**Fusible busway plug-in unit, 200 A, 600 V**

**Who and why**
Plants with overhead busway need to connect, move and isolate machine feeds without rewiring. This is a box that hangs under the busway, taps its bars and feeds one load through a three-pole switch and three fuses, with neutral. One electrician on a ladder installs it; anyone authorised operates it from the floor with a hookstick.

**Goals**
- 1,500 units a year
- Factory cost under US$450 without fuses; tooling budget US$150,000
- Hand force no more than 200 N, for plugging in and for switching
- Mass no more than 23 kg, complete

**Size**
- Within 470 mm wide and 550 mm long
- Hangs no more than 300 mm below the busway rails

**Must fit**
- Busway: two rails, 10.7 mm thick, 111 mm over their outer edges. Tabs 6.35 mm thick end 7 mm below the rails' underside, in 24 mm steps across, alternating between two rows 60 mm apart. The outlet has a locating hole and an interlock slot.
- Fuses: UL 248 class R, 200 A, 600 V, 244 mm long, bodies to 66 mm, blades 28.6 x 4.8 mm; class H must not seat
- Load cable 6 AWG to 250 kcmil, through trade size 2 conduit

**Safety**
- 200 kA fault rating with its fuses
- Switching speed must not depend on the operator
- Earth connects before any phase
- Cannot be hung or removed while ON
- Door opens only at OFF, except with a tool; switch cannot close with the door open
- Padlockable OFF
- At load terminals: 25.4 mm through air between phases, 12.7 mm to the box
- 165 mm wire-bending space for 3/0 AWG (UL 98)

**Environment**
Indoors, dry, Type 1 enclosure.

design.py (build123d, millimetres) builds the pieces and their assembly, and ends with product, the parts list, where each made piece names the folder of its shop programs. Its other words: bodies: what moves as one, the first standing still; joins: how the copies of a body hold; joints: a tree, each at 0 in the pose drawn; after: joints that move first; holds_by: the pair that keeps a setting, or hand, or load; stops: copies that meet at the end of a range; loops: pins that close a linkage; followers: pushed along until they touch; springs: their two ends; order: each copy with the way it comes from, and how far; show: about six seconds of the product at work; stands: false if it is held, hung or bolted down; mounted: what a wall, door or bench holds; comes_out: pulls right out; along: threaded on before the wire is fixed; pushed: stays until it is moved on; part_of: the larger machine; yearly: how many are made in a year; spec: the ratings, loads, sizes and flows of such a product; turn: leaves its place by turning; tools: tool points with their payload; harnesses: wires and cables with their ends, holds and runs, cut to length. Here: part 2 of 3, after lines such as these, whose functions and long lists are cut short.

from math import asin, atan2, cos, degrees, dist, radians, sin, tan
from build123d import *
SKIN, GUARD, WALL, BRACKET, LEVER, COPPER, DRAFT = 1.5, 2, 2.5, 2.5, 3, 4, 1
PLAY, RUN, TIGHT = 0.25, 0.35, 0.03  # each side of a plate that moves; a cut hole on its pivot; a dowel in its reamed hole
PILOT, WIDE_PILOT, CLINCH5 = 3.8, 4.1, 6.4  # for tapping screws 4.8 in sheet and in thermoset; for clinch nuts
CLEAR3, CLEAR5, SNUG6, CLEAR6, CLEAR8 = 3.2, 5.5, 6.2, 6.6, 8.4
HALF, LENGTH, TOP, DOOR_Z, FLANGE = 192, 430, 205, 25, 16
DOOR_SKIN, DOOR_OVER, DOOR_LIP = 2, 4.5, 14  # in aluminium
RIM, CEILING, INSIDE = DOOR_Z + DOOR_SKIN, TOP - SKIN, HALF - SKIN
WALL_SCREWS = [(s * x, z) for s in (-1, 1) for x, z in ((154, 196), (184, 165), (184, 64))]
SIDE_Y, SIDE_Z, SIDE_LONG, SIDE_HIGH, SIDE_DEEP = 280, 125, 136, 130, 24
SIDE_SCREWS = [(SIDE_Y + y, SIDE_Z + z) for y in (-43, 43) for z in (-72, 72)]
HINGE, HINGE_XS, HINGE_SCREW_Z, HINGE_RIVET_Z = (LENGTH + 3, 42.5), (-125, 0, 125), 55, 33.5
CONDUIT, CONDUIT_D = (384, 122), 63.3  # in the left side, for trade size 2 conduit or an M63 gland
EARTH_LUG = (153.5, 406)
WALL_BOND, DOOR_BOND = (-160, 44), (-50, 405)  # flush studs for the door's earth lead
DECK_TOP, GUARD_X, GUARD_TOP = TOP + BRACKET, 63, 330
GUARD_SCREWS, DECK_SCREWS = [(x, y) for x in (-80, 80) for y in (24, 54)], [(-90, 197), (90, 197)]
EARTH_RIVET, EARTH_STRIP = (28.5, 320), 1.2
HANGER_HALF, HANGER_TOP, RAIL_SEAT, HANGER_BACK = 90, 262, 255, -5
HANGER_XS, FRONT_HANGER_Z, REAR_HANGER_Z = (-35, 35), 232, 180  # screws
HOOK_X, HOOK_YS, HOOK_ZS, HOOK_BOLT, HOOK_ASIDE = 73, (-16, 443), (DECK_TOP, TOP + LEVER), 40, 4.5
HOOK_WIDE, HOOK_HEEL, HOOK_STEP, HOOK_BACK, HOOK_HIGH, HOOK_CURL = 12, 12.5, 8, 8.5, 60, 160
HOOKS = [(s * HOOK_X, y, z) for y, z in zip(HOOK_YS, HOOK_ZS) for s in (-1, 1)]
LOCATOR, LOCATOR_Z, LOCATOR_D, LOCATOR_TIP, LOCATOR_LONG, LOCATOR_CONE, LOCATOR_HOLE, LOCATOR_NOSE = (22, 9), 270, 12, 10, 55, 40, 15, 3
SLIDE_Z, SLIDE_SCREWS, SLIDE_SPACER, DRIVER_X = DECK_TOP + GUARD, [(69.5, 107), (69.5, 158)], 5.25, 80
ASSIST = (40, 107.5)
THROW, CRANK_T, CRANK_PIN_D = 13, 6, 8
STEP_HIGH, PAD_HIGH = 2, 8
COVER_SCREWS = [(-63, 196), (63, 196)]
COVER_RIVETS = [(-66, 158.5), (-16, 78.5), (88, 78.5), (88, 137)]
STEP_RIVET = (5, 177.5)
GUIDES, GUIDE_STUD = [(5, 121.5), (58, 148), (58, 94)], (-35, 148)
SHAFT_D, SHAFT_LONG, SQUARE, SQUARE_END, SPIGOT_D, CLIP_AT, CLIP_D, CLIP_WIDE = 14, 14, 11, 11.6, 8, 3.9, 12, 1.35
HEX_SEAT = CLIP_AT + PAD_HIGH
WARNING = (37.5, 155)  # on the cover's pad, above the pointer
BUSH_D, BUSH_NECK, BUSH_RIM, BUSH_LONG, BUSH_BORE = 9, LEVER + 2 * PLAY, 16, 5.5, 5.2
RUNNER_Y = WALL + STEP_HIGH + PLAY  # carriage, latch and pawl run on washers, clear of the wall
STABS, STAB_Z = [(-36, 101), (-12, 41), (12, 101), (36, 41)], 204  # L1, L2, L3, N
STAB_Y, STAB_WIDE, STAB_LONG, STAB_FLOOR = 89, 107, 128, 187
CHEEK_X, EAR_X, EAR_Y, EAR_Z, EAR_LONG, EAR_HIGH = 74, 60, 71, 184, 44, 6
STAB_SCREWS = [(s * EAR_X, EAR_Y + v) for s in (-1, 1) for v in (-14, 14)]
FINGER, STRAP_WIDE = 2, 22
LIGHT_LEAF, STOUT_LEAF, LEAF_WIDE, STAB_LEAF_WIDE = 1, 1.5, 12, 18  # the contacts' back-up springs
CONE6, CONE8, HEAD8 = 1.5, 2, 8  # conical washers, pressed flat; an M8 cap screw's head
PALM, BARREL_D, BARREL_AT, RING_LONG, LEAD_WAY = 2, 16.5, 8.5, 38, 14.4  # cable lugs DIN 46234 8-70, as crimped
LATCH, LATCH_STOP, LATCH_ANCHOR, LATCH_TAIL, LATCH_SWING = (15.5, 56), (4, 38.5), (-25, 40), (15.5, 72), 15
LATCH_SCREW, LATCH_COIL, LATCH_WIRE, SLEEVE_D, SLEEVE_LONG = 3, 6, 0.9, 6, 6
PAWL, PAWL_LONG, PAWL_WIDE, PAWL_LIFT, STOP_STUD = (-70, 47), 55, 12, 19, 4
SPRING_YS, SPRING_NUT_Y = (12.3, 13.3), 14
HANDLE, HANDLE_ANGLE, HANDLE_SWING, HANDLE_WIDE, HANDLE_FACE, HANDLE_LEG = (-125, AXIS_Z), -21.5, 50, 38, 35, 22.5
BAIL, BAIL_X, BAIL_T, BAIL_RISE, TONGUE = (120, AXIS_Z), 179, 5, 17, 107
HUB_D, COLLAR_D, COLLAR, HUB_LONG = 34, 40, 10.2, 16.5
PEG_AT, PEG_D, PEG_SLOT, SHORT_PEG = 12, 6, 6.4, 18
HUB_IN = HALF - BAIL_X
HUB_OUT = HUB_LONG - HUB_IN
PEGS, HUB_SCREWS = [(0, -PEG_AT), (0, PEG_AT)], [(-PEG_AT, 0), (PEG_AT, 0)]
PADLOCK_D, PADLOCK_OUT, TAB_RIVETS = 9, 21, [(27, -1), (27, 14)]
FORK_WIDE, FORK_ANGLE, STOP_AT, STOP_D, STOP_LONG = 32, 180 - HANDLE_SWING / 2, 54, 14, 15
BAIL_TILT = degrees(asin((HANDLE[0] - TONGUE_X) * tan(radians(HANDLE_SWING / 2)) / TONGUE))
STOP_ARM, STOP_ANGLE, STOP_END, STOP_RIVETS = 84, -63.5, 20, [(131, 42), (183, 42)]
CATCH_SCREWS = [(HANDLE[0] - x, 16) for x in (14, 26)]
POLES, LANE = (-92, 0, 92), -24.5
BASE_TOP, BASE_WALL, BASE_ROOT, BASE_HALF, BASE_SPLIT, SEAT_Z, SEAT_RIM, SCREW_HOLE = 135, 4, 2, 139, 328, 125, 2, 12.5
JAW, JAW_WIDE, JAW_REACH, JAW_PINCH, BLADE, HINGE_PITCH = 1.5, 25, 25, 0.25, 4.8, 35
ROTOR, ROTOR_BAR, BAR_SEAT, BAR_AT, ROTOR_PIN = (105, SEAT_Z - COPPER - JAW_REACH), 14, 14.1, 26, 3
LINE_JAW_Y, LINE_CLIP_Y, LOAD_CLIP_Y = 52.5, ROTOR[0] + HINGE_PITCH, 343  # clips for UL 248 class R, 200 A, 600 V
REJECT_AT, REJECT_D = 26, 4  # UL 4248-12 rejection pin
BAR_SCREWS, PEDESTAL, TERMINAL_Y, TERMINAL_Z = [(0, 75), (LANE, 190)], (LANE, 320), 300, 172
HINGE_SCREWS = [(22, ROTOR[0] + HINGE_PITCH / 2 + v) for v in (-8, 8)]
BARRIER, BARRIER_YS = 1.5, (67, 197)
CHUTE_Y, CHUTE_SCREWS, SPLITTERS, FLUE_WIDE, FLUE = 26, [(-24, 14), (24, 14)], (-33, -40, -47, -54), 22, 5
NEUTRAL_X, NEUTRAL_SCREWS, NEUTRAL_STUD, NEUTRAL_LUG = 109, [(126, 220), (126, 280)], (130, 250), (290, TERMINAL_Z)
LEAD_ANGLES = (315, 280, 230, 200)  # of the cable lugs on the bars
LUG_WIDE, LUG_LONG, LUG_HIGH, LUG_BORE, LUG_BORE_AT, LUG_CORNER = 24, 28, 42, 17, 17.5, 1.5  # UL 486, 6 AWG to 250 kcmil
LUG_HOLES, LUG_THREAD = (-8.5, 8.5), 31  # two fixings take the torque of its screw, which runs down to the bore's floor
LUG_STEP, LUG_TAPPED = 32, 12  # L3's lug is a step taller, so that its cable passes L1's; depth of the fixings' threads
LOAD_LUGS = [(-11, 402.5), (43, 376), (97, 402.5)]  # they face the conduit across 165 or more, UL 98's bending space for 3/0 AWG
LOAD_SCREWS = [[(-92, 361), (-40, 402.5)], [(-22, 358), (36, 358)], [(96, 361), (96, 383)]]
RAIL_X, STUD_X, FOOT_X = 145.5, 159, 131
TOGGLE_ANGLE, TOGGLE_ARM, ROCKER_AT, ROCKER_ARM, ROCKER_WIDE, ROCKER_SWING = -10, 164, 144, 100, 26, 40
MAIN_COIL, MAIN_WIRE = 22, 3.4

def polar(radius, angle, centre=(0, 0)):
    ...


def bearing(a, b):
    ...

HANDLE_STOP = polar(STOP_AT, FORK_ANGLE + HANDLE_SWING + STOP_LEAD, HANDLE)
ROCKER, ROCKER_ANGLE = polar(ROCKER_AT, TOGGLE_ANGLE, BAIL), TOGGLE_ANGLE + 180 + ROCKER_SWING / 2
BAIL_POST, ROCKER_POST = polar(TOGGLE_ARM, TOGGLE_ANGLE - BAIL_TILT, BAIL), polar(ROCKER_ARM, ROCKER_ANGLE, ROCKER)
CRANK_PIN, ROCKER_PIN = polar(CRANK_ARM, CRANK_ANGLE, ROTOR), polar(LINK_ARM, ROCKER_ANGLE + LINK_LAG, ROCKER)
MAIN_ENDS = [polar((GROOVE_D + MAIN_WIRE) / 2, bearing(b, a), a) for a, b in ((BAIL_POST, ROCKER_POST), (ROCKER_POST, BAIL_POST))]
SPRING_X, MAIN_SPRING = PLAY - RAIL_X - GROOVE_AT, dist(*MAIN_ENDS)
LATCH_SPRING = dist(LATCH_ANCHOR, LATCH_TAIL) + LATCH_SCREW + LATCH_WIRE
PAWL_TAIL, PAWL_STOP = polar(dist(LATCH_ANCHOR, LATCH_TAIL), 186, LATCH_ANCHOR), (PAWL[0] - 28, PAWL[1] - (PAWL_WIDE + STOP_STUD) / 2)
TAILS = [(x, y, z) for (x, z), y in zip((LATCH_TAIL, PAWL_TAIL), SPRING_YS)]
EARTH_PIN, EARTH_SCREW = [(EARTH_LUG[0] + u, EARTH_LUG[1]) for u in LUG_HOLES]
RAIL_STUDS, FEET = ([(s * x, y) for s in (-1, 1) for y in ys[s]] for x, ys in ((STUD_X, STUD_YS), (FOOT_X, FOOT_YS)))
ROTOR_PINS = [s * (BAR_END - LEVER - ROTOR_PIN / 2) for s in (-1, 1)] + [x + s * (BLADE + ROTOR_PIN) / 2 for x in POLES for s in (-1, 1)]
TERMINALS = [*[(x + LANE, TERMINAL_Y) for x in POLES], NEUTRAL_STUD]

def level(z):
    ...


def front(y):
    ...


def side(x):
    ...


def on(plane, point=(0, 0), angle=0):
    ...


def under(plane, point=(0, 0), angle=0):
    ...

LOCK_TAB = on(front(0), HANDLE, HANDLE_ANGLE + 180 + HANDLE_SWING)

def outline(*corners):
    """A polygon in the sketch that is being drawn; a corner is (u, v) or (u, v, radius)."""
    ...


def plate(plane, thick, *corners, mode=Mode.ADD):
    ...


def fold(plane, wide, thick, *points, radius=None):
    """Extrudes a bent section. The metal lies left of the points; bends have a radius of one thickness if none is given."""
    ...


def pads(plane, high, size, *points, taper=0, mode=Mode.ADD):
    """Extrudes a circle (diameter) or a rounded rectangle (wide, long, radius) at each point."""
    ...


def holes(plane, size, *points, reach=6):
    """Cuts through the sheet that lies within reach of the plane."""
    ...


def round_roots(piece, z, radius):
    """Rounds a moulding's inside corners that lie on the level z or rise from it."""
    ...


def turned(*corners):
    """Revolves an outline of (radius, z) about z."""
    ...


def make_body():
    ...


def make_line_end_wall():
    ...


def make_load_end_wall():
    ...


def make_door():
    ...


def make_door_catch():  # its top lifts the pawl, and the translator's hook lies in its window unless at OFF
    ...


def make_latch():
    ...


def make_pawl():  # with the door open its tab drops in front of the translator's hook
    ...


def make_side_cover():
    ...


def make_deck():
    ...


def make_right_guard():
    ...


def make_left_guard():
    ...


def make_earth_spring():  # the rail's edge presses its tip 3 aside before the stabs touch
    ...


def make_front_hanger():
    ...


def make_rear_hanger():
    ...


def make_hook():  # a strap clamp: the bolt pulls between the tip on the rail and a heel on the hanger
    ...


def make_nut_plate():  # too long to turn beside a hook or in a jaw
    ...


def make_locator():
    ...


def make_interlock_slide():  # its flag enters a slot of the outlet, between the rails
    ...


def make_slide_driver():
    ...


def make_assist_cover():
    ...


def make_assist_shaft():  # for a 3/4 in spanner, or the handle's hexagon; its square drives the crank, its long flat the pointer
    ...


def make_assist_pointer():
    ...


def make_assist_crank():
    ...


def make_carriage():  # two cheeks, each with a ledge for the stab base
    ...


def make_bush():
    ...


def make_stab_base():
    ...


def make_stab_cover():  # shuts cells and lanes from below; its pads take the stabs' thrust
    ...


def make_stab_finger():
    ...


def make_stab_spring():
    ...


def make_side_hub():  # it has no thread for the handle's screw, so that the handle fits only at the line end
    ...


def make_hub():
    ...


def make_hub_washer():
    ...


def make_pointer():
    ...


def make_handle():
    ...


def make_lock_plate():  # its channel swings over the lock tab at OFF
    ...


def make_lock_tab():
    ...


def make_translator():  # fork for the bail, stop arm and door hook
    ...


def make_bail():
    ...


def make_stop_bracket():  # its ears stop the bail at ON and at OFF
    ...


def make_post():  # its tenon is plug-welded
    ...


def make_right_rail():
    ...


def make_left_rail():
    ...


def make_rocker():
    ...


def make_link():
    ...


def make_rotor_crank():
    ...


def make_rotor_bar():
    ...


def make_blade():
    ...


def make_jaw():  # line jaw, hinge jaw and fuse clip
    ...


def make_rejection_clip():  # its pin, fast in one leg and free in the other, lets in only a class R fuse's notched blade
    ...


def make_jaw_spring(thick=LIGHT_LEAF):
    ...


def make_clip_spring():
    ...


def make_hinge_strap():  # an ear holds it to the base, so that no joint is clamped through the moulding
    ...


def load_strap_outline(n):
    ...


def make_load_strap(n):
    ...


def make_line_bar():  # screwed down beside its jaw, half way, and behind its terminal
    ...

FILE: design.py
def make_neutral_bar():
    (y, z), first, last = NEUTRAL_LUG, NEUTRAL_SCREWS[0][1] - 12, NEUTRAL_SCREWS[1][1] + 12
    low, high = BASE_TOP + 2 * COPPER, z - 2 * COPPER
    with BuildPart() as bar:
        plate(side(NEUTRAL_X), COPPER, (first, low), (last, low), (y + 15, z - 13, 3), (y + 15, z + 13, 3), (y - 22, z + 13, 3), (y - 22, high), (first, high, 3))
        for x, foot in NEUTRAL_SCREWS:
            fold(front(foot + 12), 24, COPPER, (NEUTRAL_X, low + 1), (NEUTRAL_X, BASE_TOP), (RAIL_X - 13, BASE_TOP))
        fold(front(NEUTRAL_STUD[1] + 14), 28, COPPER, (NEUTRAL_STUD[0] + 11, z), (NEUTRAL_X, z), (NEUTRAL_X, high - 1))
        holes(level(BASE_TOP), CLEAR5, *NEUTRAL_SCREWS)
        holes(level(z), 8, NEUTRAL_STUD)
        holes(side(NEUTRAL_X), CLEAR6, *[(y + v, z) for v in LUG_HOLES])
    return bar.part


def make_lug(step=0):
    high, fixings = LUG_HIGH + step, [(0, v) for v in LUG_HOLES]
    with BuildPart() as lug:
        pads(front(LUG_LONG / 2), LUG_LONG, (LUG_WIDE, high, LUG_CORNER), (0, high / 2))
        holes(front(0), LUG_BORE, (0, LUG_BORE_AT + step), reach=LUG_LONG)
        holes(level(0), 6, *fixings, reach=LUG_TAPPED)
        holes(level(0), 5, *fixings, reach=LUG_TAPPED + 3)
        holes(level(high), 16, (0, 0), reach=LUG_THREAD)
        holes(level(high), 14, (0, 0), reach=LUG_THREAD + 3)
    return lug.part


def make_tall_lug():
    return make_lug(LUG_STEP)


def each_pole(*points):
    return [(x + u, y) for u, y in points for x in POLES]


JAW_BOLTS, LINE_BOLTS, LOAD_BOLTS = each_pole((0, LINE_JAW_Y)), each_pole((0, ROTOR[0]), (0, LINE_CLIP_Y)), each_pole((0, LOAD_CLIP_Y))
BAR_BOSSES, PEDESTALS, HINGE_BOSSES, LOAD_BOSSES = each_pole(*BAR_SCREWS), each_pole(PEDESTAL), each_pole(*HINGE_SCREWS), sum(LOAD_SCREWS, [])
CHUTE_BOSSES = each_pole(*[(u, CHUTE_Y + v) for u, v in CHUTE_SCREWS])


def base_floor(*corners):
    with BuildSketch(level(BASE_TOP)) as floor:
        outline(*[(x, y, 4) for x, y in corners])
    extrude(floor.sketch, -BASE_WALL, taper=DRAFT)
    holes(level(BASE_TOP), CLEAR5, *FEET)


def hanging(down_to, size, *points, draft=DRAFT):
    """A rib, seat or boss under a base's floor."""
    pads(level(BASE_TOP - BASE_WALL), down_to - BASE_TOP + BASE_WALL, size, *points, taper=draft)


def screw_holes(z, way, *points):
    """Blind cored holes that run up (way 1) or down (-1)."""
    pads(level(z), way * SCREW_HOLE, WIDE_PILOT, *points, taper=DRAFT / 2, mode=Mode.SUBTRACT)


def strap_bosses(points):
    """For screws that go in from the door's side."""
    pads(level(BASE_TOP), COPPER, 11, *points, taper=DRAFT)
    screw_holes(SEAT_Z, 1, *points)


def make_line_base():
    first, middle, ear = CHUTE_Y - 5.2, ROTOR[0] + HINGE_PITCH / 2, HINGE_SCREWS[0][0]
    partitions = each_pole((0, CHUTE_Y + FLUE + 2.7))
    with BuildPart() as base:
        base_floor((-BASE_HALF, 0), (BASE_HALF, 0), (BASE_HALF, BASE_SPLIT), (-BASE_HALF, BASE_SPLIT))
        hanging(62, (36, 10, 1.5), *each_pole((0, CHUTE_Y - 5)), draft=DRAFT / 2)  # these walls keep the splitters in
        hanging(116, (244, 10, 1.5), (0, CHUTE_Y - 5), draft=DRAFT / 2)
        hanging(116, (244, 4, 1.5), BAR_SCREWS[0])  # against the blades' blow
        hanging(110, (4, 310, 1.5), (-46, 170), (46, 170))  # between the phases
        hanging(SEAT_Z - 4, 11, *BAR_BOSSES, *NEUTRAL_SCREWS)
        hanging(SEAT_Z - SEAT_RIM, (34, 19, 2), *each_pole((2, middle)))
        hanging(SEAT_Z, (16, 30, 3), *each_pole((ear, middle)))
        round_roots(base, BASE_TOP - BASE_WALL, BASE_ROOT)
        split(bisect_by=Plane((0, first, BASE_TOP), z_dir=(0, *polar(1, DRAFT / 2))))  # floor, walls and ribs end in one face
        pads(level(BASE_TOP), 12, (236, 4, 1.5), (0, PEDESTAL[1]), taper=DRAFT)
        pads(level(BASE_TOP), TERMINAL_Z - COPPER - BASE_TOP, (18, 12, 1.5), *PEDESTALS, taper=DRAFT)
        round_roots(base, BASE_TOP, BASE_ROOT)
        pads(level(BASE_TOP), 10, (32, 4, 1), *partitions, taper=DRAFT)
        hanging(SEAT_Z, (34, 46, 1), *each_pole((0, CHUTE_Y + 21)))
        hanging(SEAT_Z + SPLITTERS[0] + 2.5, (23, 4, 1), *partitions, draft=DRAFT / 2)  # between flue and jaw
        hanging(SEAT_Z, 11, *CHUTE_BOSSES)
        pads(level(SEAT_Z), -SEAT_RIM, (2 * STRAP_WIDE + 0.2, 22, 1), *each_pole((STRAP_WIDE / 2, middle)), mode=Mode.SUBTRACT)  # a fence sets each strap
        for size, y in (((25.5, 26, 0.5), LINE_JAW_Y), ((FLUE_WIDE, FLUE, 1), CHUTE_Y + FLUE / 2 + 0.35)):  # the flue vents away from the door
            pads(level(BASE_TOP), SEAT_Z - BASE_TOP, size, *each_pole((0, y)), taper=-DRAFT, mode=Mode.SUBTRACT)
        holes(level(BASE_TOP - BASE_WALL), 12, *LINE_BOLTS, reach=1)
        strap_bosses(HINGE_BOSSES)
        screw_holes(BASE_TOP, -1, *BAR_BOSSES, *NEUTRAL_SCREWS)
        screw_holes(TERMINAL_Z - COPPER, -1, *PEDESTALS)
        holes(level(SEAT_Z), 3.5, *CHUTE_BOSSES, reach=8.5)
    return base.part


def make_load_base():  # the neutral climbs past its cut corner
    first, last = BASE_SPLIT + 3, 421
    with BuildPart() as base:
        base_floor((-BASE_HALF, first), (BASE_HALF, first), (BASE_HALF, last), (-55, last), (-112, 371), (-BASE_HALF, 361))
        for size, point in (((228, 16, 2), (4, 360)), ((16, 32, 2), LOAD_SCREWS[0][1]), ((38, 14, 2), LOAD_SCREWS[2][1])):
            hanging(SEAT_Z - SEAT_RIM, size, point)
        for down_to, size, point in ((78, (5.5, 31, 2), (-46, 349)), (78, (5.5, 55, 2), (69, 361)),  # between the phases
                                     (114, (72, 4, 1.5), (-18, 378)), (114, (4, 42, 1.5), (16, 397))):  # the cables pass under these two
            hanging(down_to, size, point)
        round_roots(base, BASE_TOP - BASE_WALL, BASE_ROOT)
        with BuildSketch(level(SEAT_Z)):  # recesses take the torque of the lugs' screws
            for n in range(3):
                load_strap_outline(n)
            offset(amount=0.2)
        extrude(amount=-SEAT_RIM, mode=Mode.SUBTRACT)
        holes(level(BASE_TOP - BASE_WALL), 12, *LOAD_BOLTS, reach=1)
        strap_bosses(LOAD_BOSSES)
    return base.part


def make_barrier():
    first, last = BARRIER_YS
    with BuildPart() as barrier:
        plate(level(0), BARRIER, (-BASE_HALF, first), (BASE_HALF, first), (BASE_HALF, last), (-BASE_HALF, last))
        holes(level(0), CLEAR5, *BAR_BOSSES)
    return barrier.part


def make_chute_room():
    with BuildPart() as room:
        pads(front(0), -40, (24, 64, 1), (0, -28), taper=DRAFT / 2)
        pads(front(0), -30.3, (29, 2.2, 0.4), *[(0, z + SKIN / 2) for z in SPLITTERS], taper=DRAFT / 2)
    return room.part


def make_arc_chute():
    with BuildPart() as chute:
        pads(level(0), -63, (36, 54, 3), (0, 16), taper=DRAFT / 2)
        pads(level(0), -5, (60, 14, 5), (0, CHUTE_SCREWS[0][1]), taper=DRAFT)
        split(bisect_by=Plane.XZ, keep=Keep.BOTTOM)
        add(make_chute_room(), mode=Mode.SUBTRACT)
        pads(level(-5), -60, (8, 40, 1), (0, 32), taper=-DRAFT / 2, mode=Mode.SUBTRACT)  # the blade's way
        holes(level(0), 4.6, *CHUTE_SCREWS)
    return chute.part


def make_splitter():  # the gas leaves by the cut-out in its back
    half = [(4, 11.5, 2), (5, 30, 1), (14, 30, 1), (14, 0, 1), (FLUE_WIDE / 2, 0, 1), (FLUE_WIDE / 2, FLUE, 1)]
    with BuildPart() as splitter:
        plate(level(0), SKIN, *reversed(half), (0, 9, 1), *[(-x, y, radius) for x, y, radius in half])
    return splitter.part


def make_tension_spring(coil, wire, long):
    eye = (coil - wire) / 2
    with BuildPart() as spring:
        add(make_ring(coil - 2 * wire, coil, long))
        holes(front(0), coil - 2 * wire, (0, eye), (0, long - eye), reach=coil)
        with Locations(*[(0, s * (coil + wire) / 2, z) for s in (-1, 1) for z in (0, long)]):
            Box(coil, coil, 4 * eye, mode=Mode.SUBTRACT)
    return spring.part


def make_main_spring():
    return make_tension_spring(MAIN_COIL, MAIN_WIRE, MAIN_SPRING)


def make_latch_spring():
    return make_tension_spring(LATCH_COIL, LATCH_WIRE, LATCH_SPRING)


# Bought parts
def make_ring(bore, outside, thick):
    with BuildPart() as ring:
        turned((bore / 2, 0), (outside / 2, 0), (outside / 2, thick), (bore / 2, thick))
    return ring.part


def make_nut(d, flats, high, collar=0):
    """A hexagon with its upper corners chamfered; a lock nut has a collar, and a head has no hole."""
    with BuildPart() as nut:
        turned((d / 2, 0), (0.6 * flats, 0), (0.6 * flats, high - 0.07 * flats), (0.48 * flats, high), (d / 2, high))
        with BuildSketch() as section:
            RegularPolygon(flats / 2, 6, major_radius=False)
        extrude(section.sketch, high, mode=Mode.INTERSECT)
        if collar:
            add(make_ring(d, 0.9 * flats, high + collar))
    return nut.part


def make_clinch_nut():
    with BuildPart() as nut:
        turned((2.5, -0.9), (CLINCH5 / 2, -0.9), (CLINCH5 / 2, 0), (4.35, 0), (4.35, 2), (2.5, 2))
    return nut.part


def make_square_nut():
    with BuildPart() as nut:
        pads(level(0), 6.5, (13, 13, 0.3), (0, 0))
        holes(level(3), 8, (0, 0))
    return nut.part


def make_cable_lug():
    with BuildPart() as lug:
        pads(level(0), PALM, STRAP_WIDE, (0, 0))
        plate(level(0), PALM, (0, -8), (20, -8), (20, 8), (0, 8))
        pads(side(RING_LONG), -20, BARREL_D, (0, BARREL_AT))  # crimped, with the strands in it
        holes(level(0), CLEAR8, (0, 0))
    return lug.part


def socket(top, flats, deep):
    with BuildSketch(level(top)) as section:
        RegularPolygon(flats / 2, 6, major_radius=False)
    extrude(section.sketch, -deep, mode=Mode.SUBTRACT)


def make_screw(d, long, head, high, key=0, crown=0.6, point=0):
    """With a hexagon socket for the key, or else a cross recess; tapping screws have a point."""
    with BuildPart() as screw:
        turned((0, -long), (0.5 if point else d / 2 - 0.4, -long), (d / 2, (point or 0.4) - long), (d / 2, 0), (head / 2, 0), (head / 2, high), (0, high))
        fillet(screw.edges().filter_by(GeomType.CIRCLE).sort_by(Axis.Z)[-1], crown * high)
        if key:
            socket(high, key, 0.6 * high)
        else:
            with Locations(on(level(high)), on(level(high), angle=90)):
                Box(0.85 * d, 0.2 * d, high, mode=Mode.SUBTRACT)
    return screw.part


def make_set_screw():
    with BuildPart() as screw:
        pads(level(0), -25, 16, (0, 0))
        socket(0, 8, 10)
    return screw.part


def make_rivet(d, grip):
    with BuildPart() as rivet:
        with BuildSketch(Plane.XZ):
            with BuildLine():
                RadiusArc((0, 0.6 * d), (0.875 * d, 0), 0.94 * d)
                Polyline((0.875 * d, 0), (d / 2, 0), (d / 2, -grip / 2), (0, -grip / 2), (0, 0.6 * d))
            make_face()
        revolve(axis=Axis.Z)
        mirror(about=level(-grip / 2))
    return rivet.part


def make_e_clip():
    with BuildPart() as clip:
        add(make_ring(CLIP_D, 23, 1.3))
        with Locations((6, 0, 0)):
            Box(12, 10, 3, mode=Mode.SUBTRACT)
    return clip.part


def make_hinge_leaf(fixed):
    knuckles = [(-150, -30, 90), (-90, 30)]
    own, other = knuckles if fixed else reversed(knuckles)
    with BuildPart() as leaf:
        plate(side(-150), 300, (-3, 0), (-1.5, 0), (-1.5, 20 if fixed else 14), (-3, 20 if fixed else 14))
        for x in own:
            pads(side(x), 60, 6, (0, 0))
        for x in other:
            pads(side(x - 0.1), 60.2, 6.9, (0, 0), mode=Mode.SUBTRACT)
        pads(side(-150), 300, 3 if fixed else 3.1, (0, 0), mode=Mode.ADD if fixed else Mode.SUBTRACT)
        holes(front(0), CLEAR5 if fixed else CLEAR3, *[(x, abs((HINGE_SCREW_Z if fixed else HINGE_RIVET_Z) - HINGE[1])) for x in HINGE_XS])
    return leaf.part


def make_conduit_plug():
    r = CONDUIT_D / 2
    with BuildPart() as plug:
        turned((0, 0), (r - 1, 0), (r - 1, -6), (r - 0.4, -6), (r + 0.5, -SKIN), (r, -SKIN), (r, 0), (r + 3, 0), (r + 3, 1), (0, 1))
    return plug.part


def make_notice():
    with BuildPart() as notice:
        pads(level(HANDLE_FACE + LEVER), 0.3, (114, 34, 2), (2, 0))
    return notice.part


def make_warning():  # withdrawn is not isolated; switch OFF before turning the crank
    with BuildPart() as warning:
        pads(level(0), 0.3, (28, 38, 2), (0, 0))
    return warning.part


def make_fuse():  # UL 248 class R, 200 A, 600 V
    with BuildPart() as fuse:
        pads(front(0), 60, 63, (0, 0))
        pads(front(-60), 27, 66, (0, 0))
        plate(side(-BLADE / 2), BLADE, (-122, -14.3, 2), (-87, -14.3), (-87, 14.3), (-122, 14.3, 2))
        mirror(about=Plane.XZ)
        holes(side(0), (7.1, 35, 3.5), ((LOAD_CLIP_Y - LINE_CLIP_Y) / 2, 14.3))  # rejection notch
    return fuse.part


if __name__ == "__main__":
    tapping = {long: make_screw(4.8, long, 9.1, 4, point=3.8) for long in (9.5, 13, 16)}
    pan5 = {long: make_screw(5, long, 9.5, 3.7) for long in (8, 14, 20)}
    pan6 = {long: make_screw(6, long, 12, 4.6) for long in (16, HOOK_BOLT)}
    button3 = {long: make_screw(LATCH_SCREW, long, 5.7, 1.65, key=2, crown=0.8) for long in (16, 20)}
    button6 = {long: make_screw(6, long, 10.5, 3.3, key=4, crown=0.8) for long in (14, 25)}
    nut3, nut5, nut6, nut8 = make_nut(LATCH_SCREW, 5.5, 2.4, 1.6), make_nut(5, 8, 4.7, 1.5), make_nut(6, 10, 5.2, 1.8), make_nut(8, 13, 6.8)
    bolt8, nut_plate, clinch_nut = make_screw(8, 16, 13, HEAD8, key=6, crown=0.1), make_nut_plate(), make_clinch_nut()
    stud4, stud5, stud6 = make_ring(0, STOP_STUD, 8), make_ring(0, 5, 18), make_ring(0, 6, 15)
    peg, short_peg = make_ring(0, PEG_D, 24), make_ring(0, PEG_D, SHORT_PEG)
    washer5, washer6, washer8 = make_ring(5.3, 15, STEP_HIGH), make_ring(6.4, 14, CONE6), make_ring(8.4, 18, CONE8)
    rivet3, rivet4, rivet5, earth_rivet = make_rivet(3, 3.5), make_rivet(4, 4), make_rivet(5, 10), make_rivet(4, 3.2)
    side_hub, hub_washer, pointer, post, bush = make_side_hub(), make_hub_washer(), make_pointer(), make_post(), make_bush()
    hook, earth_spring, finger, crank, blade = make_hook(), make_earth_spring(), make_stab_finger(), make_rotor_crank(), make_blade()
    jaw, line_bar, chute, splitter, cable_lug = make_jaw(), make_line_bar(), make_arc_chute(), make_splitter(), make_cable_lug()
    lug, set_screw, fuse, spacer = make_lug(), make_set_screw(), make_fuse(), make_ring(5.3, 8, SLIDE_SPACER)

    handle_at, assist_at = on(front(0), HANDLE, HANDLE_ANGLE), on(front(0), ASSIST, -90)
    hubs = [handle_at * Pos(0, 0, -HUB_IN), on(side(BAIL_X), BAIL, -BAIL_TILT), under(side(-BAIL_X), BAIL, -BAIL_TILT)]
    earth_springs = [Location((s * GUARD_X, *EARTH_RIVET), 90 - 90 * s) for s in (-1, 1)]
    lever_x, copper_z = PLAY - RAIL_X, SEAT_Z - COPPER
    pivots = [on(side(-RAIL_X), ROTOR), under(side(RAIL_X), ROTOR), on(side(-RAIL_X), ROCKER)]
    link_pins = [on(side(lever_x + LEVER), point) for point in (CRANK_PIN, ROCKER_PIN)]
    posts = [on(side(BAIL_T - BAIL_X), BAIL_POST), under(side(lever_x), ROCKER_POST)]
    jaws = [Pos(x, y, BASE_TOP) for x, y in JAW_BOLTS] + [Pos(x, y, copper_z) for x, y in LINE_BOLTS + LOAD_BOLTS]
    lugs = [*[under(level(copper_z), point, 90) for point in LOAD_LUGS], on(side(NEUTRAL_X + COPPER), NEUTRAL_LUG, 90), under(level(CEILING), EARTH_LUG, 90)]
    jaw_seats = [place * Pos(0, 0, COPPER) for place in jaws]
    lug_seats = [place * under(level(-COPPER), (0, v)) for place in lugs[:4] for v in LUG_HOLES]
    hanger_screws = [under(front(y), (x, z)) for y, z in ((HANGER_BACK + BRACKET, FRONT_HANGER_Z), (LENGTH + LEVER, REAR_HANGER_Z)) for x in HANGER_XS]
    stabs = [under(level(STAB_Z), point) for point in STABS]
    terminals = [on(level(TERMINAL_Z), point, angle) for point, angle in zip(TERMINALS, LEAD_ANGLES)]
    main_spring_at = on(side(SPRING_X), MAIN_ENDS[0], bearing(*MAIN_ENDS)) * on(side(0))
    latch_springs = [on(front(y), LATCH_ANCHOR, bearing(LATCH_ANCHOR, (x, z))) * on(side(-(LATCH_SCREW + LATCH_WIRE) / 2)) for x, y, z in TAILS]
    spring_pins = [(WALL, LATCH_ANCHOR), (RUNNER_Y + LEVER, LATCH_TAIL), (RUNNER_Y + LEVER, PAWL_TAIL)]
    bonds = [(on(front(LENGTH - WALL), WALL_BOND), WALL), (on(level(RIM), DOOR_BOND), DOOR_SKIN)]
    wall_pivots = [under(front(WALL + STEP_HIGH), point) for point in (PAWL, GUIDE_STUD)]

    assembly = Compound(children=[
        Location() * make_body(),  # Body-1
        Location() * make_line_end_wall(),  # Line end wall-1
        Location() * make_load_end_wall(),  # Load end wall-1
        *[place * tapping[9.5] for place in [on(front(0), p) for p in WALL_SCREWS] + [under(front(LENGTH), p) for p in WALL_SCREWS]],  # Wall screw
        under(side(-HALF), CONDUIT) * make_conduit_plug(),  # Conduit plug-1
        on(side(HALF), (SIDE_Y, SIDE_Z)) * make_side_cover(),  # Side cover-1
        *[on(side(HALF + SKIN), p) * tapping[9.5] for p in SIDE_SCREWS],  # Cover screw
        Location() * make_door(),  # Door-1
        Pos(0, *HINGE) * make_hinge_leaf(True),  # Wall hinge leaf-1
        Pos(0, *HINGE) * Rot(180, 0, 0) * make_hinge_leaf(False),  # Door hinge leaf-1
        *[under(front(LENGTH + SKIN), (x, HINGE_SCREW_Z)) * pan5[8] for x in HINGE_XS],  # Hinge screw
        *[on(front(LENGTH - WALL), (x, HINGE_SCREW_Z)) * clinch_nut for x in HINGE_XS],  # Hinge nut
        *[under(front(LENGTH + DOOR_OVER + SKIN), (x, HINGE_RIVET_Z)) * rivet3 for x in HINGE_XS],  # Hinge rivet
        *[place * Pos(0, 0, -thick) * make_ring(0, 5, 12) for place, thick in bonds],  # Earth stud
        *[place * nut5 for place, thick in bonds],  # Earth nut
        Location() * make_door_catch(),  # Door catch-1
        *[under(level(DOOR_Z), p) * pan5[8] for p in CATCH_SCREWS],  # Catch screw
        *[on(level(RIM + BRACKET), p) * clinch_nut for p in CATCH_SCREWS],  # Catch nut
        Location() * make_latch(),  # Latch-1
        Location() * make_pawl(),  # Pawl-1
        under(front(0), PAWL_STOP) * stud4,  # Stop stud-1
        *[place * make_latch_spring() for place in latch_springs],  # Latch spring
        on(front(0), LATCH_ANCHOR) * button3[20],  # Anchor screw-1
        *[on(front(y), p) * button3[16] for y, p in ((0, LATCH_STOP), (RUNNER_Y, LATCH_TAIL), (RUNNER_Y, PAWL_TAIL))],  # Latch screw
        under(front(WALL), LATCH_STOP) * make_ring(CLEAR3, 12, STEP_HIGH),  # Latch washer-1
        under(front(WALL + STEP_HIGH), LATCH_STOP) * make_ring(CLEAR3, SLEEVE_D, SLEEVE_LONG),  # Latch stop-1
        *[under(front(WALL + STEP_HIGH + SLEEVE_LONG), LATCH_STOP) * nut3],  # Latch nut
        *[under(front(y), p) * nut3 for face, p in spring_pins for y in (face, SPRING_NUT_Y)],  # Latch nut

        Location() * make_deck(),  # Deck-1
        Location() * make_left_guard(),  # Left guard-1
        Location() * make_right_guard(),  # Right guard-1
        *[Pos(x, y, SLIDE_Z) * pan5[14] for x, y in GUARD_SCREWS],  # Deck screw
        *[Pos(x, y, DECK_TOP) * pan5[14] for x, y in DECK_SCREWS],  # Deck screw
        *[under(level(CEILING), p) * clinch_nut for p in GUARD_SCREWS + DECK_SCREWS],  # Deck nut
        *[place * earth_spring for place in earth_springs],  # Earth spring
        *[place * on(side(EARTH_STRIP)) * earth_rivet for place in earth_springs],  # Earth rivet
        Pos(*LOCATOR, LOCATOR_Z) * make_locator(),  # Locator-1
        under(level(LOCATOR_Z - BRACKET), LOCATOR) * tapping[16],  # Locator screw-1
        Location() * make_front_hanger(),  # Front hanger-1
        Location() * make_rear_hanger(),  # Rear hanger-1
        *[place * pan6[16] for place in hanger_screws],  # Hanger screw
        *[place * under(level(-2 * BRACKET)) * nut6 for place in hanger_screws[:2]],  # Hanger nut
        *[place * under(level(-LEVER - WALL)) * nut6 for place in hanger_screws[2:]],  # Hanger nut
        *[Location((x, y, z), 180 * (x < 0)) * hook for x, y, z in HOOKS],  # Hook
        *[Pos(x, y, z + HOOK_STEP) * nut_plate for x, y, z in HOOKS],  # Hook nut
        *[under(level(TOP), (x, y)) * pan6[HOOK_BOLT] for x, y, z in HOOKS],  # Hook bolt
        Location() * make_interlock_slide(),  # Interlock slide-1
        Location() * make_slide_driver(),  # Slide driver-1
        *[under(level(SLIDE_Z), p) * spacer for p in SLIDE_SCREWS],  # Slide spacer
        under(level(SLIDE_Z - SLIDE_SPACER - BRACKET), SLIDE_SCREWS[0]) * pan5[20],  # Long slide screw-1
        under(level(SLIDE_Z - SLIDE_SPACER - BRACKET), SLIDE_SCREWS[1]) * pan5[14],  # Short slide screw-1
        *[Pos(x, y, SLIDE_Z + LEVER) * clinch_nut for x, y in SLIDE_SCREWS],  # Clinch nut

        Location() * make_assist_cover(),  # Assist cover-1
        *[on(front(-SKIN), p) * tapping[13] for p in COVER_SCREWS],  # Assist screw
        *[on(front(-SKIN), p) * make_rivet(3, 4) for p in COVER_RIVETS],  # Cover rivet
        on(front(-PAD_HIGH - SKIN), WARNING) * make_warning(),  # Warning-1
        assist_at * Pos(0, 0, HEX_SEAT) * make_assist_shaft(),  # Assist shaft-1
        assist_at * Pos(0, 0, HEX_SEAT - SKIN) * make_assist_pointer(),  # Assist pointer-1
        assist_at * Pos(0, 0, PAD_HIGH + SKIN) * make_ring(15, 22, CLIP_AT - 2 * SKIN),  # Wave washer-1
        assist_at * Pos(0, 0, PAD_HIGH - 1.3) * make_e_clip(),  # Shaft clip-1
        assist_at * Pos(0, 0, 0.25) * make_assist_crank(),  # Assist crank-1
        assist_at * Pos(-THROW, 0, -RUNNER_Y - LEVER) * make_ring(0, CRANK_PIN_D, 14),  # Crank pin-1
        Location() * make_carriage(),  # Carriage-1
        *[under(front(WALL), p) * washer5 for p in (*GUIDES, LATCH, PAWL, GUIDE_STUD)],  # Thick washer
        *[on(front(0), p) * washer5 for p in (GUIDES[0], STEP_RIVET)],  # Thick washer
        *[under(front(WALL + STEP_HIGH), p) * bush for p in (*GUIDES, LATCH)],  # Bush
        on(front(-STEP_HIGH - SKIN), GUIDES[0]) * make_rivet(5, 13.5),  # Long guide rivet-1
        on(front(-STEP_HIGH - SKIN), STEP_RIVET) * make_rivet(5, 6),  # Step rivet-1
        *[on(front(0), p) * rivet5 for p in (*GUIDES[1:], LATCH)],  # Guide rivet
        Location() * make_stab_base(),  # Stab base-1
        Location() * make_stab_cover(),  # Stab cover-1
        *[Pos(x, y, STAB_FLOOR + EAR_HIGH) * pan5[14] for x, y in STAB_SCREWS],  # Stab base screw
        *[under(level(EAR_Z - LEVER), p) * clinch_nut for p in STAB_SCREWS],  # Clinch nut
        *[place * finger for place in stabs],  # Stab finger
        *[place * make_stab_spring() for place in stabs],  # Stab spring
        *[place * under(level(-FINGER)) * make_square_nut() for place in stabs],  # Stab nut
        *[place * Pos(0, 0, PALM + CONE8 + STOUT_LEAF) * bolt8 for place in stabs],  # Terminal bolt
        *[place * Rot(0, 0, -90) * cable_lug for place in stabs],  # Cable lug
        *[place * cable_lug for place in terminals],  # Cable lug
        *[place * Pos(0, 0, PALM) * washer8 for place in stabs + terminals],  # Terminal washer
        *[place * Pos(0, 0, -COPPER) * make_ring(0, 8, 16) for place in terminals],  # Terminal stud
        *[place * Pos(0, 0, PALM + CONE8) * nut8 for place in terminals],  # Terminal nut

        hubs[0] * make_hub(),  # Hub-1
        *[place * side_hub for place in hubs[1:]],  # Side hub
        *[place * Pos(0, 0, HUB_IN + 0.25) * hub_washer for place in hubs],  # Hub washer
        *[hubs[0] * Pos(u, v) * peg for u, v in PEGS],  # Peg
        *[place * Pos(u, v, HUB_LONG + BRACKET - SHORT_PEG) * short_peg for place in hubs[1:] for u, v in PEGS],  # Short peg
        *[place * under(level(-thick), p) * button6[14] for place, thick in zip(hubs, (LEVER, BAIL_T, BAIL_T)) for p in HUB_SCREWS],  # Hub screw
        *[place * Pos(0, 0, HUB_LONG) * pointer for place in hubs[1:]],  # Pointer
        handle_at * make_lock_plate(),  # Lock plate-1
        handle_at * make_handle(),  # Handle-1
        handle_at * Pos(0, 0, HUB_OUT + BRACKET + LEVER) * washer6,  # Handle washer-1
        handle_at * Pos(0, 0, HUB_OUT + BRACKET + LEVER + CONE6) * pan6[16],  # Handle screw-1
        handle_at * make_notice(),  # Notice-1
        LOCK_TAB * make_lock_tab(),  # Lock tab-1
        *[LOCK_TAB * Pos(u, v) * make_rivet(4, 5) for u, v in TAB_RIVETS],  # Tab rivet
        on(front(HUB_IN + LEVER), HANDLE) * make_translator(),  # Translator-1
        Pos(0, *BAIL) * Rot(-BAIL_TILT, 0, 0) * make_bail(),  # Bail-1
        Location() * make_stop_bracket(),  # Stop bracket-1
        *[on(side(HALF), p) * rivet4 for p in STOP_RIVETS],  # Stop rivet
        *[place * post for place in posts],  # Post
        on(front(0), HANDLE_STOP) * button6[25],  # Stop screw-1
        under(front(WALL), HANDLE_STOP) * make_ring(6.4, STOP_D, STOP_LONG),  # Handle stop-1
        under(front(WALL + STOP_LONG), HANDLE_STOP) * nut6,  # Stop nut-1
        main_spring_at * make_main_spring(),  # Main spring-1

        Location() * make_left_rail(),  # Left rail-1
        Location() * make_right_rail(),  # Right rail-1
        *[under(level(TOP), p) * stud6 for p in RAIL_STUDS],  # Rail stud
        *[under(level(CEILING - BRACKET), p) * nut6 for p in RAIL_STUDS],  # Rail nut
        on(side(lever_x), ROCKER, ROCKER_ANGLE) * make_rocker(),  # Rocker-1
        on(side(lever_x + LEVER + PLAY), CRANK_PIN, bearing(CRANK_PIN, ROCKER_PIN)) * make_link(),  # Link-1
        *[on(side(x), ROTOR) * crank for x in (lever_x, -lever_x - LEVER)],  # Rotor crank
        Pos(0, ROTOR[0] - BAR_AT, ROTOR[1]) * make_rotor_bar(),  # Rotor bar-1
        *[on(side(x - BLADE / 2), ROTOR) * blade for x in POLES],  # Blade
        *[Pos(x, ROTOR[0] - BAR_AT, ROTOR[1] - 10) * make_ring(1.8, ROTOR_PIN, 20) for x in ROTOR_PINS],  # Rotor pin
        *[place * Pos(0, 0, -BRACKET) * stud5 for place in pivots],  # Pivot stud
        *[place * Pos(0, 0, -LEVER) * stud5 for place in link_pins],  # Pivot stud
        *[under(front(0), p) * stud5 for p in (PAWL, GUIDE_STUD)],  # Pivot stud
        *[place * bush for place in (*pivots, *link_pins, *wall_pivots)],  # Bush
        *[place * Pos(0, 0, BUSH_LONG) * nut5 for place in (*pivots, *link_pins, *wall_pivots)],  # Pivot nut
        Location() * make_line_base(),  # Line base-1
        Location() * make_load_base(),  # Load base-1
        *[under(level(BASE_TOP - BASE_WALL), p) * pan5[14] for p in FEET],  # Base screw
        *[Pos(x, y, BASE_TOP + BRACKET) * nut5 for x, y in FEET],  # Base nut
        *[Pos(x, 0, 0) * line_bar for x in POLES],  # Line bar
        Pos(0, 0, BASE_TOP + COPPER) * make_barrier(),  # Barrier-1
        Location() * make_neutral_bar(),  # Neutral bar-1
        *[Pos(x, y, BASE_TOP + COPPER + BARRIER) * tapping[16] for x, y in BAR_BOSSES],  # Bar screw
        *[Pos(x, y, TERMINAL_Z) * tapping[16] for x, y in PEDESTALS],  # Bar screw
        *[Pos(x, y, BASE_TOP + COPPER) * tapping[16] for x, y in NEUTRAL_SCREWS],  # Bar screw
        *[Pos(x, 0, copper_z) * make_hinge_strap() for x in POLES],  # Hinge strap
        Pos(0, 0, copper_z) * make_load_strap(0),  # Left load strap-1
        Pos(0, 0, copper_z) * make_load_strap(1),  # Middle load strap-1
        Pos(0, 0, copper_z) * make_load_strap(2),  # Right load strap-1
        *[under(level(copper_z), p) * tapping[16] for p in HINGE_BOSSES + LOAD_BOSSES],  # Strap screw
        *[place * jaw for place in jaws[:9]],  # Jaw
        *[place * make_rejection_clip() for place in jaws[9:]],  # Rejection clip
        *[place * on(side(-BLADE / 2 - JAW), (0, -REJECT_AT)) * stud4 for place in jaws[9:]],  # Rejection pin
        *[place * make_jaw_spring() for place in jaws[:6]],  # Jaw spring
        *[place * make_clip_spring() for place in jaws[6:]],  # Clip spring
        *[place * under(level(-JAW)) * nut_plate for place in jaws],  # Nut plate
        *[place * washer6 for place in jaw_seats + lug_seats],  # Conical washer
        *[place * Pos(0, 0, CONE6 + (LIGHT_LEAF if n < 6 else STOUT_LEAF)) * button6[14] for n, place in enumerate(jaw_seats)],  # Jaw screw
        *[place * Pos(0, 0, CONE6) * button6[14] for place in lug_seats],  # Lug bolt
        *[Pos(x, CHUTE_Y, SEAT_Z) * chute for x in POLES],  # Arc chute
        *[Pos(x, CHUTE_Y, SEAT_Z + z) * splitter for x in POLES for z in SPLITTERS],  # Splitter
        *[under(level(SEAT_Z - 5), p) * make_screw(4.2, 13, 8, 3.5, point=3.4) for p in CHUTE_BOSSES],  # Chute screw
        *[place * lug for place in lugs[:2] + lugs[3:]],  # Lug
        lugs[2] * make_tall_lug(),  # Tall lug-1
        *[place * Pos(0, 0, LUG_HIGH + LUG_STEP * (n == 2) + 2) * set_screw for n, place in enumerate(lugs)],  # Lug screw
        Pos(*EARTH_SCREW, TOP) * make_screw(6, 10, 10, 6, key=5, crown=0.1),  # Earth screw-1
        under(level(TOP), EARTH_PIN) * stud4,  # Stop stud-2
        *[Pos(x, (LINE_CLIP_Y + LOAD_CLIP_Y) / 2, ROTOR[1]) * fuse for x in POLES],  # Fuse
    ])


def made(material, finish, *names, **more):
    return {name: {"folder": name.lower().replace(" ", "_"), "material": material, "finish": finish, **more} for name in names}


def bought(size, *names, **more):
    return {name: {"bought": size, **more} for name in names}


def each(name, first, last):
    return [f"{name}-{n}" for n in range(first, last + 1)]


def put(way, *copies, travel=40):
    """One step for each copy or list of copies, all from the same side."""
    return [{"put": [copy] if isinstance(copy, str) else copy, "from": way, "travel": travel} for copy in copies]


def lead(path, *copies):
    return [{"put": [copy] if isinstance(copy, str) else copy, "path": path} for copy in copies]


def group(name, first, *steps):
    return {"group": name, "steps": [{"put": [first]}, *steps]}


def jaw_steps(jaw, spring, n, way):
    return [*put(BELOW, jaw), *put(ABOVE, f"Conical washer-{n}"), *put(way, f"Nut plate-{n}", spring), *put(ABOVE, f"Jaw screw-{n}")]


ABOVE, BELOW, FRONT, REAR, LEFT, RIGHT = [0, 0, 1], [0, 0, -1], [0, -1, 0], [0, 1, 0], [-1, 0, 0], [1, 0, 0]
UNLOCKED = {"rocker": ROCKER_SWING, "handle": HANDLE_SWING, "latch": LATCH_SWING}
LEADS = [("L1", "brown", 154), ("L2", "orange", 187), ("L3", "yellow", 143), ("N", "grey", 186)]  # net, colour and free length
LOAD_STRAPS = ("Left load strap", "Middle load strap", "Right load strap")
GREY, ZINC = "#7d7c72 paint", "zinc steel"

product = {
    "name": "Fusible busway plug-in unit, 200 A, 600 V",
    "yearly": 1500,
    "pieces": {
        **made("aluminium 5052-H32", GREY, "Door", "Side cover"),
        **made("steel DC01", ZINC, "Assist cover", "Assist pointer", "Splitter"),
        **made("mild steel S235", ZINC, "Front hanger", "Slide driver", "Door catch", "Latch", "Hub washer", "Pointer", "Lock tab", "Bail", "Stop bracket"),
        **made("structural steel S355", GREY, "Body", "Line end wall", "Load end wall", "Deck", "Left guard", "Right guard"),  # as sheet, S355MC
        **made("structural steel S355", "#e8b400 paint", "Interlock slide"),
        **made("structural steel S355", ZINC, "Rear hanger", "Hook nut", "Nut plate", "Pawl", "Assist crank", "Carriage", "Lock plate", "Translator", "Post",
               "Left rail", "Right rail", "Rocker", "Link", "Rotor crank"),
        **made("bolt steel 23MnB4", ZINC, "Hook"),
        **made("steel C45", ZINC, "Assist shaft", "Handle"),
        **made("free-cutting steel 11SMnPb30", ZINC, "Hub", "Side hub"),
        **made("cold-heading steel C10C", ZINC, "Bush"),
        **made("spring steel", "blackened steel", "Main spring", "Latch spring"),
        **made("steel C45", ZINC, "Stab spring", "Jaw spring", "Clip spring"),
        **made("beryllium copper", "tin", "Earth spring"),  # C17510, mill hardened: 700 MPa, 48% IACS; the two equal 6 AWG
        **made("copper ETP", "silver", "Blade", "Stab finger", "Jaw", "Rejection clip"),  # half hard
        **made("copper ETP", "tin", "Hinge strap", *LOAD_STRAPS, "Line bar", "Neutral bar"),
        **made("aluminium 6061-T6", "tin", "Lug", "Tall lug"),
        **made("BMC", "#3a3a3a plastic", "Stab base", "Stab cover", "Line base", "Load base", "Arc chute"),
        **made("GPO-3 laminate", "#a5281e plastic", "Barrier"),
        **made("G10 laminate", "#9fb27a plastic", "Rotor bar"),
        **made("PA6", "#d8d4c0 plastic", "Locator"),
        **bought("TAPPING 4.8x9.5", "Wall screw", "Cover screw"),
        **bought("TAPPING 4.8x13", "Assist screw"),
        **bought("TAPPING 4.8x16", "Locator screw", "Bar screw", "Strap screw"),
        **bought("TAPPING 4.2x13", "Chute screw"),
        **bought("ISO7045 M5x8", "Hinge screw", "Catch screw"),
        **bought("ISO7045 M5x14", "Short slide screw", "Stab base screw", "Base screw", "Deck screw"),
        **bought("ISO7045 M5x20", "Long slide screw"),
        **bought("ISO7045 M6x16", "Handle screw", "Hanger screw"),
        **bought("ISO7045 M6x40", "Hook bolt"),  # with a locking patch, tightened to 1.5 N m
        **bought("ISO7380 M3x16", "Latch screw", finish=ZINC),
        **bought("ISO7380 M3x20", "Anchor screw", finish=ZINC),

        **bought("ISO7380 M6x14", "Jaw screw", "Lug bolt", "Hub screw"),  # hub, slide, stab base and earth screws go in with thread locker
        **bought("ISO7380 M6x25", "Stop screw", finish=ZINC),
        **bought("ISO4762 M6x10", "Earth screw", finish=ZINC),
        **bought("ISO4762 M8x16", "Terminal bolt"),
        **bought("ISO4026 M16x25", "Lug screw"),
        **bought("ISO10511 M3", "Latch nut"),
        **bought("ISO7040 M5", "Pivot nut", "Base nut", "Earth nut"),
        **bought("ISO7040 M6", "Rail nut", "Hanger nut", "Stop nut"),
        **bought("ISO4032 M8", "Terminal nut"),
        **bought("CLINCH M5", "Clinch nut", "Hinge nut", "Deck nut", "Catch nut"),
        **bought("DIN6799 12", "Shaft clip"),
        **bought("ISO2338 6x24", "Peg"),
        **bought("ISO2338 6x18", "Short peg"),
        **bought("ISO2338 8x14", "Crank pin"),
        **bought("STUD M4x8", "Stop stud", "Rejection pin"),
        **bought("STUD M5x12", "Earth stud"),
        **bought("STUD M5x18", "Pivot stud"),
        **bought("STUD M6x15", "Rail stud"),
        **bought("STUD M8x16", "Terminal stud"),
        **bought("RIVET 3x3.5", "Hinge rivet"),
        **bought("RIVET 3x4", "Cover rivet"),
        **bought("RIVET 4x3.2", "Earth rivet"),
        **bought("RIVET 4x4", "Stop rivet"),
        **bought("RIVET 4x5", "Tab rivet"),
        **bought("RIVET 5x6", "Step rivet"),
        **bought("RIVET 5x10", "Guide rivet"),
        **bought("RIVET 5x13.5", "Long guide rivet"),
        **bought("thick washer DIN 7349, 5.3 x 15 x 2", "Thick washer", material="steel", finish=ZINC),
        **bought("conical spring washer DIN 6796, 6.4 x 14 x 1.5", "Conical washer", "Handle washer", material="spring steel", finish=ZINC),
        **bought("conical spring washer DIN 6796, 8.4 x 18 x 2", "Terminal washer", material="spring steel", finish=ZINC),
        **bought("wave spring washer 15 x 22 x 0.3, 1.8 high when free", "Wave washer", material="spring steel", finish=ZINC),
        **bought("spring pin ISO 8752, 3 x 20", "Rotor pin", material="stainless steel 304", finish="stainless steel"),
        **bought("square nut DIN 557 M8", "Stab nut", material="steel", finish=ZINC,
                 threads=[{"male": False, "d": 8, "pitch": 1.25, "from": [0, 0, 0], "to": [0, 0, 6.5]}]),
        **bought("crimp cable lug DIN 46234 8-70", "Cable lug", material="copper", finish="tin"),
        **bought("round spacer 3.2 x 12 x 2", "Latch washer", material="brass", finish="brass"),  # the latch glides on it and stays flat
        **bought("round spacer 3.2 x 6 x 6", "Latch stop", material="steel", finish=ZINC),
        **bought("round spacer 5.3 x 8 x 5.25", "Slide spacer", material="brass", finish="brass"),
        **bought("round spacer 6.4 x 14 x 15", "Handle stop", material="steel", finish=ZINC),
        **bought("continuous hinge 300 x 1.5", "Wall hinge leaf", "Door hinge leaf", material="steel", finish=ZINC),
        **bought("snap-in blanking plug, trade size 2", "Conduit plug", material="PA6", finish="grey plastic"),
        **bought("self-adhesive label 114 x 34", "Notice", material="PVC", finish="#b8b4b4 plastic"),
        **bought("self-adhesive label 28 x 38", "Warning", material="PVC", finish="#e8b400 plastic"),
        **bought("knife-blade fuse, class R, 200 A 600 V 200 kA", "Fuse", material="copper", finish="#d9d2b8 plastic", grams=750),
    },
    "bodies": {
        "frame": ["Body-1"],
        "door": ["Door-1", "Door hinge leaf-1", "Door catch-1", "Earth stud-2", "Earth nut-2", *each("Hinge rivet", 1, 3),
                 *each("Catch screw", 1, 2), *each("Catch nut", 1, 2)],
        "latch": ["Latch-1", "Latch screw-2", *each("Latch nut", 4, 5)],
        "pawl": ["Pawl-1", "Latch screw-3", *each("Latch nut", 6, 7)],
        "handle": ["Handle-1", "Handle washer-1", "Handle screw-1", "Notice-1", "Lock plate-1", "Hub-1", "Hub washer-1", "Translator-1",
                   *each("Peg", 1, 2), *each("Hub screw", 1, 2)],
        "bail": ["Bail-1", "Post-1", *each("Side hub", 1, 2), *each("Hub washer", 2, 3), *each("Pointer", 1, 2), *each("Short peg", 1, 4),
                 *each("Hub screw", 3, 6)],
        "slide": ["Interlock slide-1", "Slide driver-1", "Long slide screw-1", "Short slide screw-1", *each("Slide spacer", 1, 2), *each("Clinch nut", 1, 2)],
        "rocker": ["Rocker-1", "Post-2", "Pivot stud-5", "Bush-9", "Pivot nut-5"],
        "link": ["Link-1"],
        "rotor": ["Rotor bar-1", *each("Rotor crank", 1, 2), *each("Blade", 1, 3), *each("Rotor pin", 1, 8), "Pivot stud-4", "Bush-8", "Pivot nut-4"],
        "crank": ["Assist shaft-1", "Assist pointer-1", "Assist crank-1", "Crank pin-1", "Shaft clip-1"],
        "carriage": ["Carriage-1", "Stab base-1", "Stab cover-1", *each("Clinch nut", 3, 6),
                     *[copy for name in ("Stab base screw", "Stab finger", "Stab spring", "Stab nut", "Cable lug", "Terminal bolt", "Terminal washer")
                       for copy in each(name, 1, 4)]],
        **{f"fuse {n}": [f"Fuse-{n}"] for n in (1, 2, 3)},
        **{f"hook {n}": [f"Hook-{n}", f"Hook nut-{n}"] for n in range(1, 5)},
        **{f"hook bolt {n}": [f"Hook bolt-{n}"] for n in range(1, 5)},
    },
    "joins": [
        # Studs, rejection pins and clinch nuts are self-clinching
        *[[copy, "Body-1", "press"] for copy in (*each("Rail stud", 1, 6), "Stop stud-2", *each("Deck nut", 1, 6))],
        ["Stop stud-1", "Line end wall-1", "press"], ["Earth stud-1", "Load end wall-1", "press"], ["Earth stud-2", "Door-1", "press"],
        *[[f"Pivot stud-{n}", host, "press"]
          for n, host in enumerate(["Left rail-1", "Right rail-1", "Left rail-1", "Rotor crank-1", "Rocker-1", *["Line end wall-1"] * 2], 1)],
        *[[f"Clinch nut-{n}", "Interlock slide-1" if n < 3 else "Carriage-1", "press"] for n in range(1, 7)],
        *[[nut, "Door catch-1", "press"] for nut in each("Catch nut", 1, 2)],
        *[[f"Terminal stud-{n}", bar, "press"] for n, bar in enumerate([*each("Line bar", 1, 3), "Neutral bar-1"], 1)],
        *[[f"Rejection pin-{n}", f"Rejection clip-{n}", "press"] for n in (1, 2, 3)],
        *[[nut, "Load end wall-1", "press"] for nut in each("Hinge nut", 1, 3)],
        *[[f"Hook nut-{n}", f"Hook-{n}", "weld"] for n in range(1, 5)],  # TIG, before the hook is hardened
        ["Post-1", "Bail-1", "weld"], ["Post-2", "Rocker-1", "weld"],  # MIG plug welds, flush
        *[[f"Peg-{n}", host, "press"] for n in (1, 2) for host in ("Hub-1", "Lock plate-1")],
        *[[f"Short peg-{2 * n - k}", host, "press"] for n in (1, 2) for k in (0, 1) for host in (f"Side hub-{n}", f"Pointer-{n}")],
        *[[pin, "Rotor bar-1", "press"] for pin in each("Rotor pin", 1, 8)],
        ["Crank pin-1", "Assist crank-1", "press"],
        ["Conduit plug-1", "Body-1", "snap"],
        ["Notice-1", "Handle-1", "glue"],
        ["Warning-1", "Assist cover-1", "glue"],
    ],
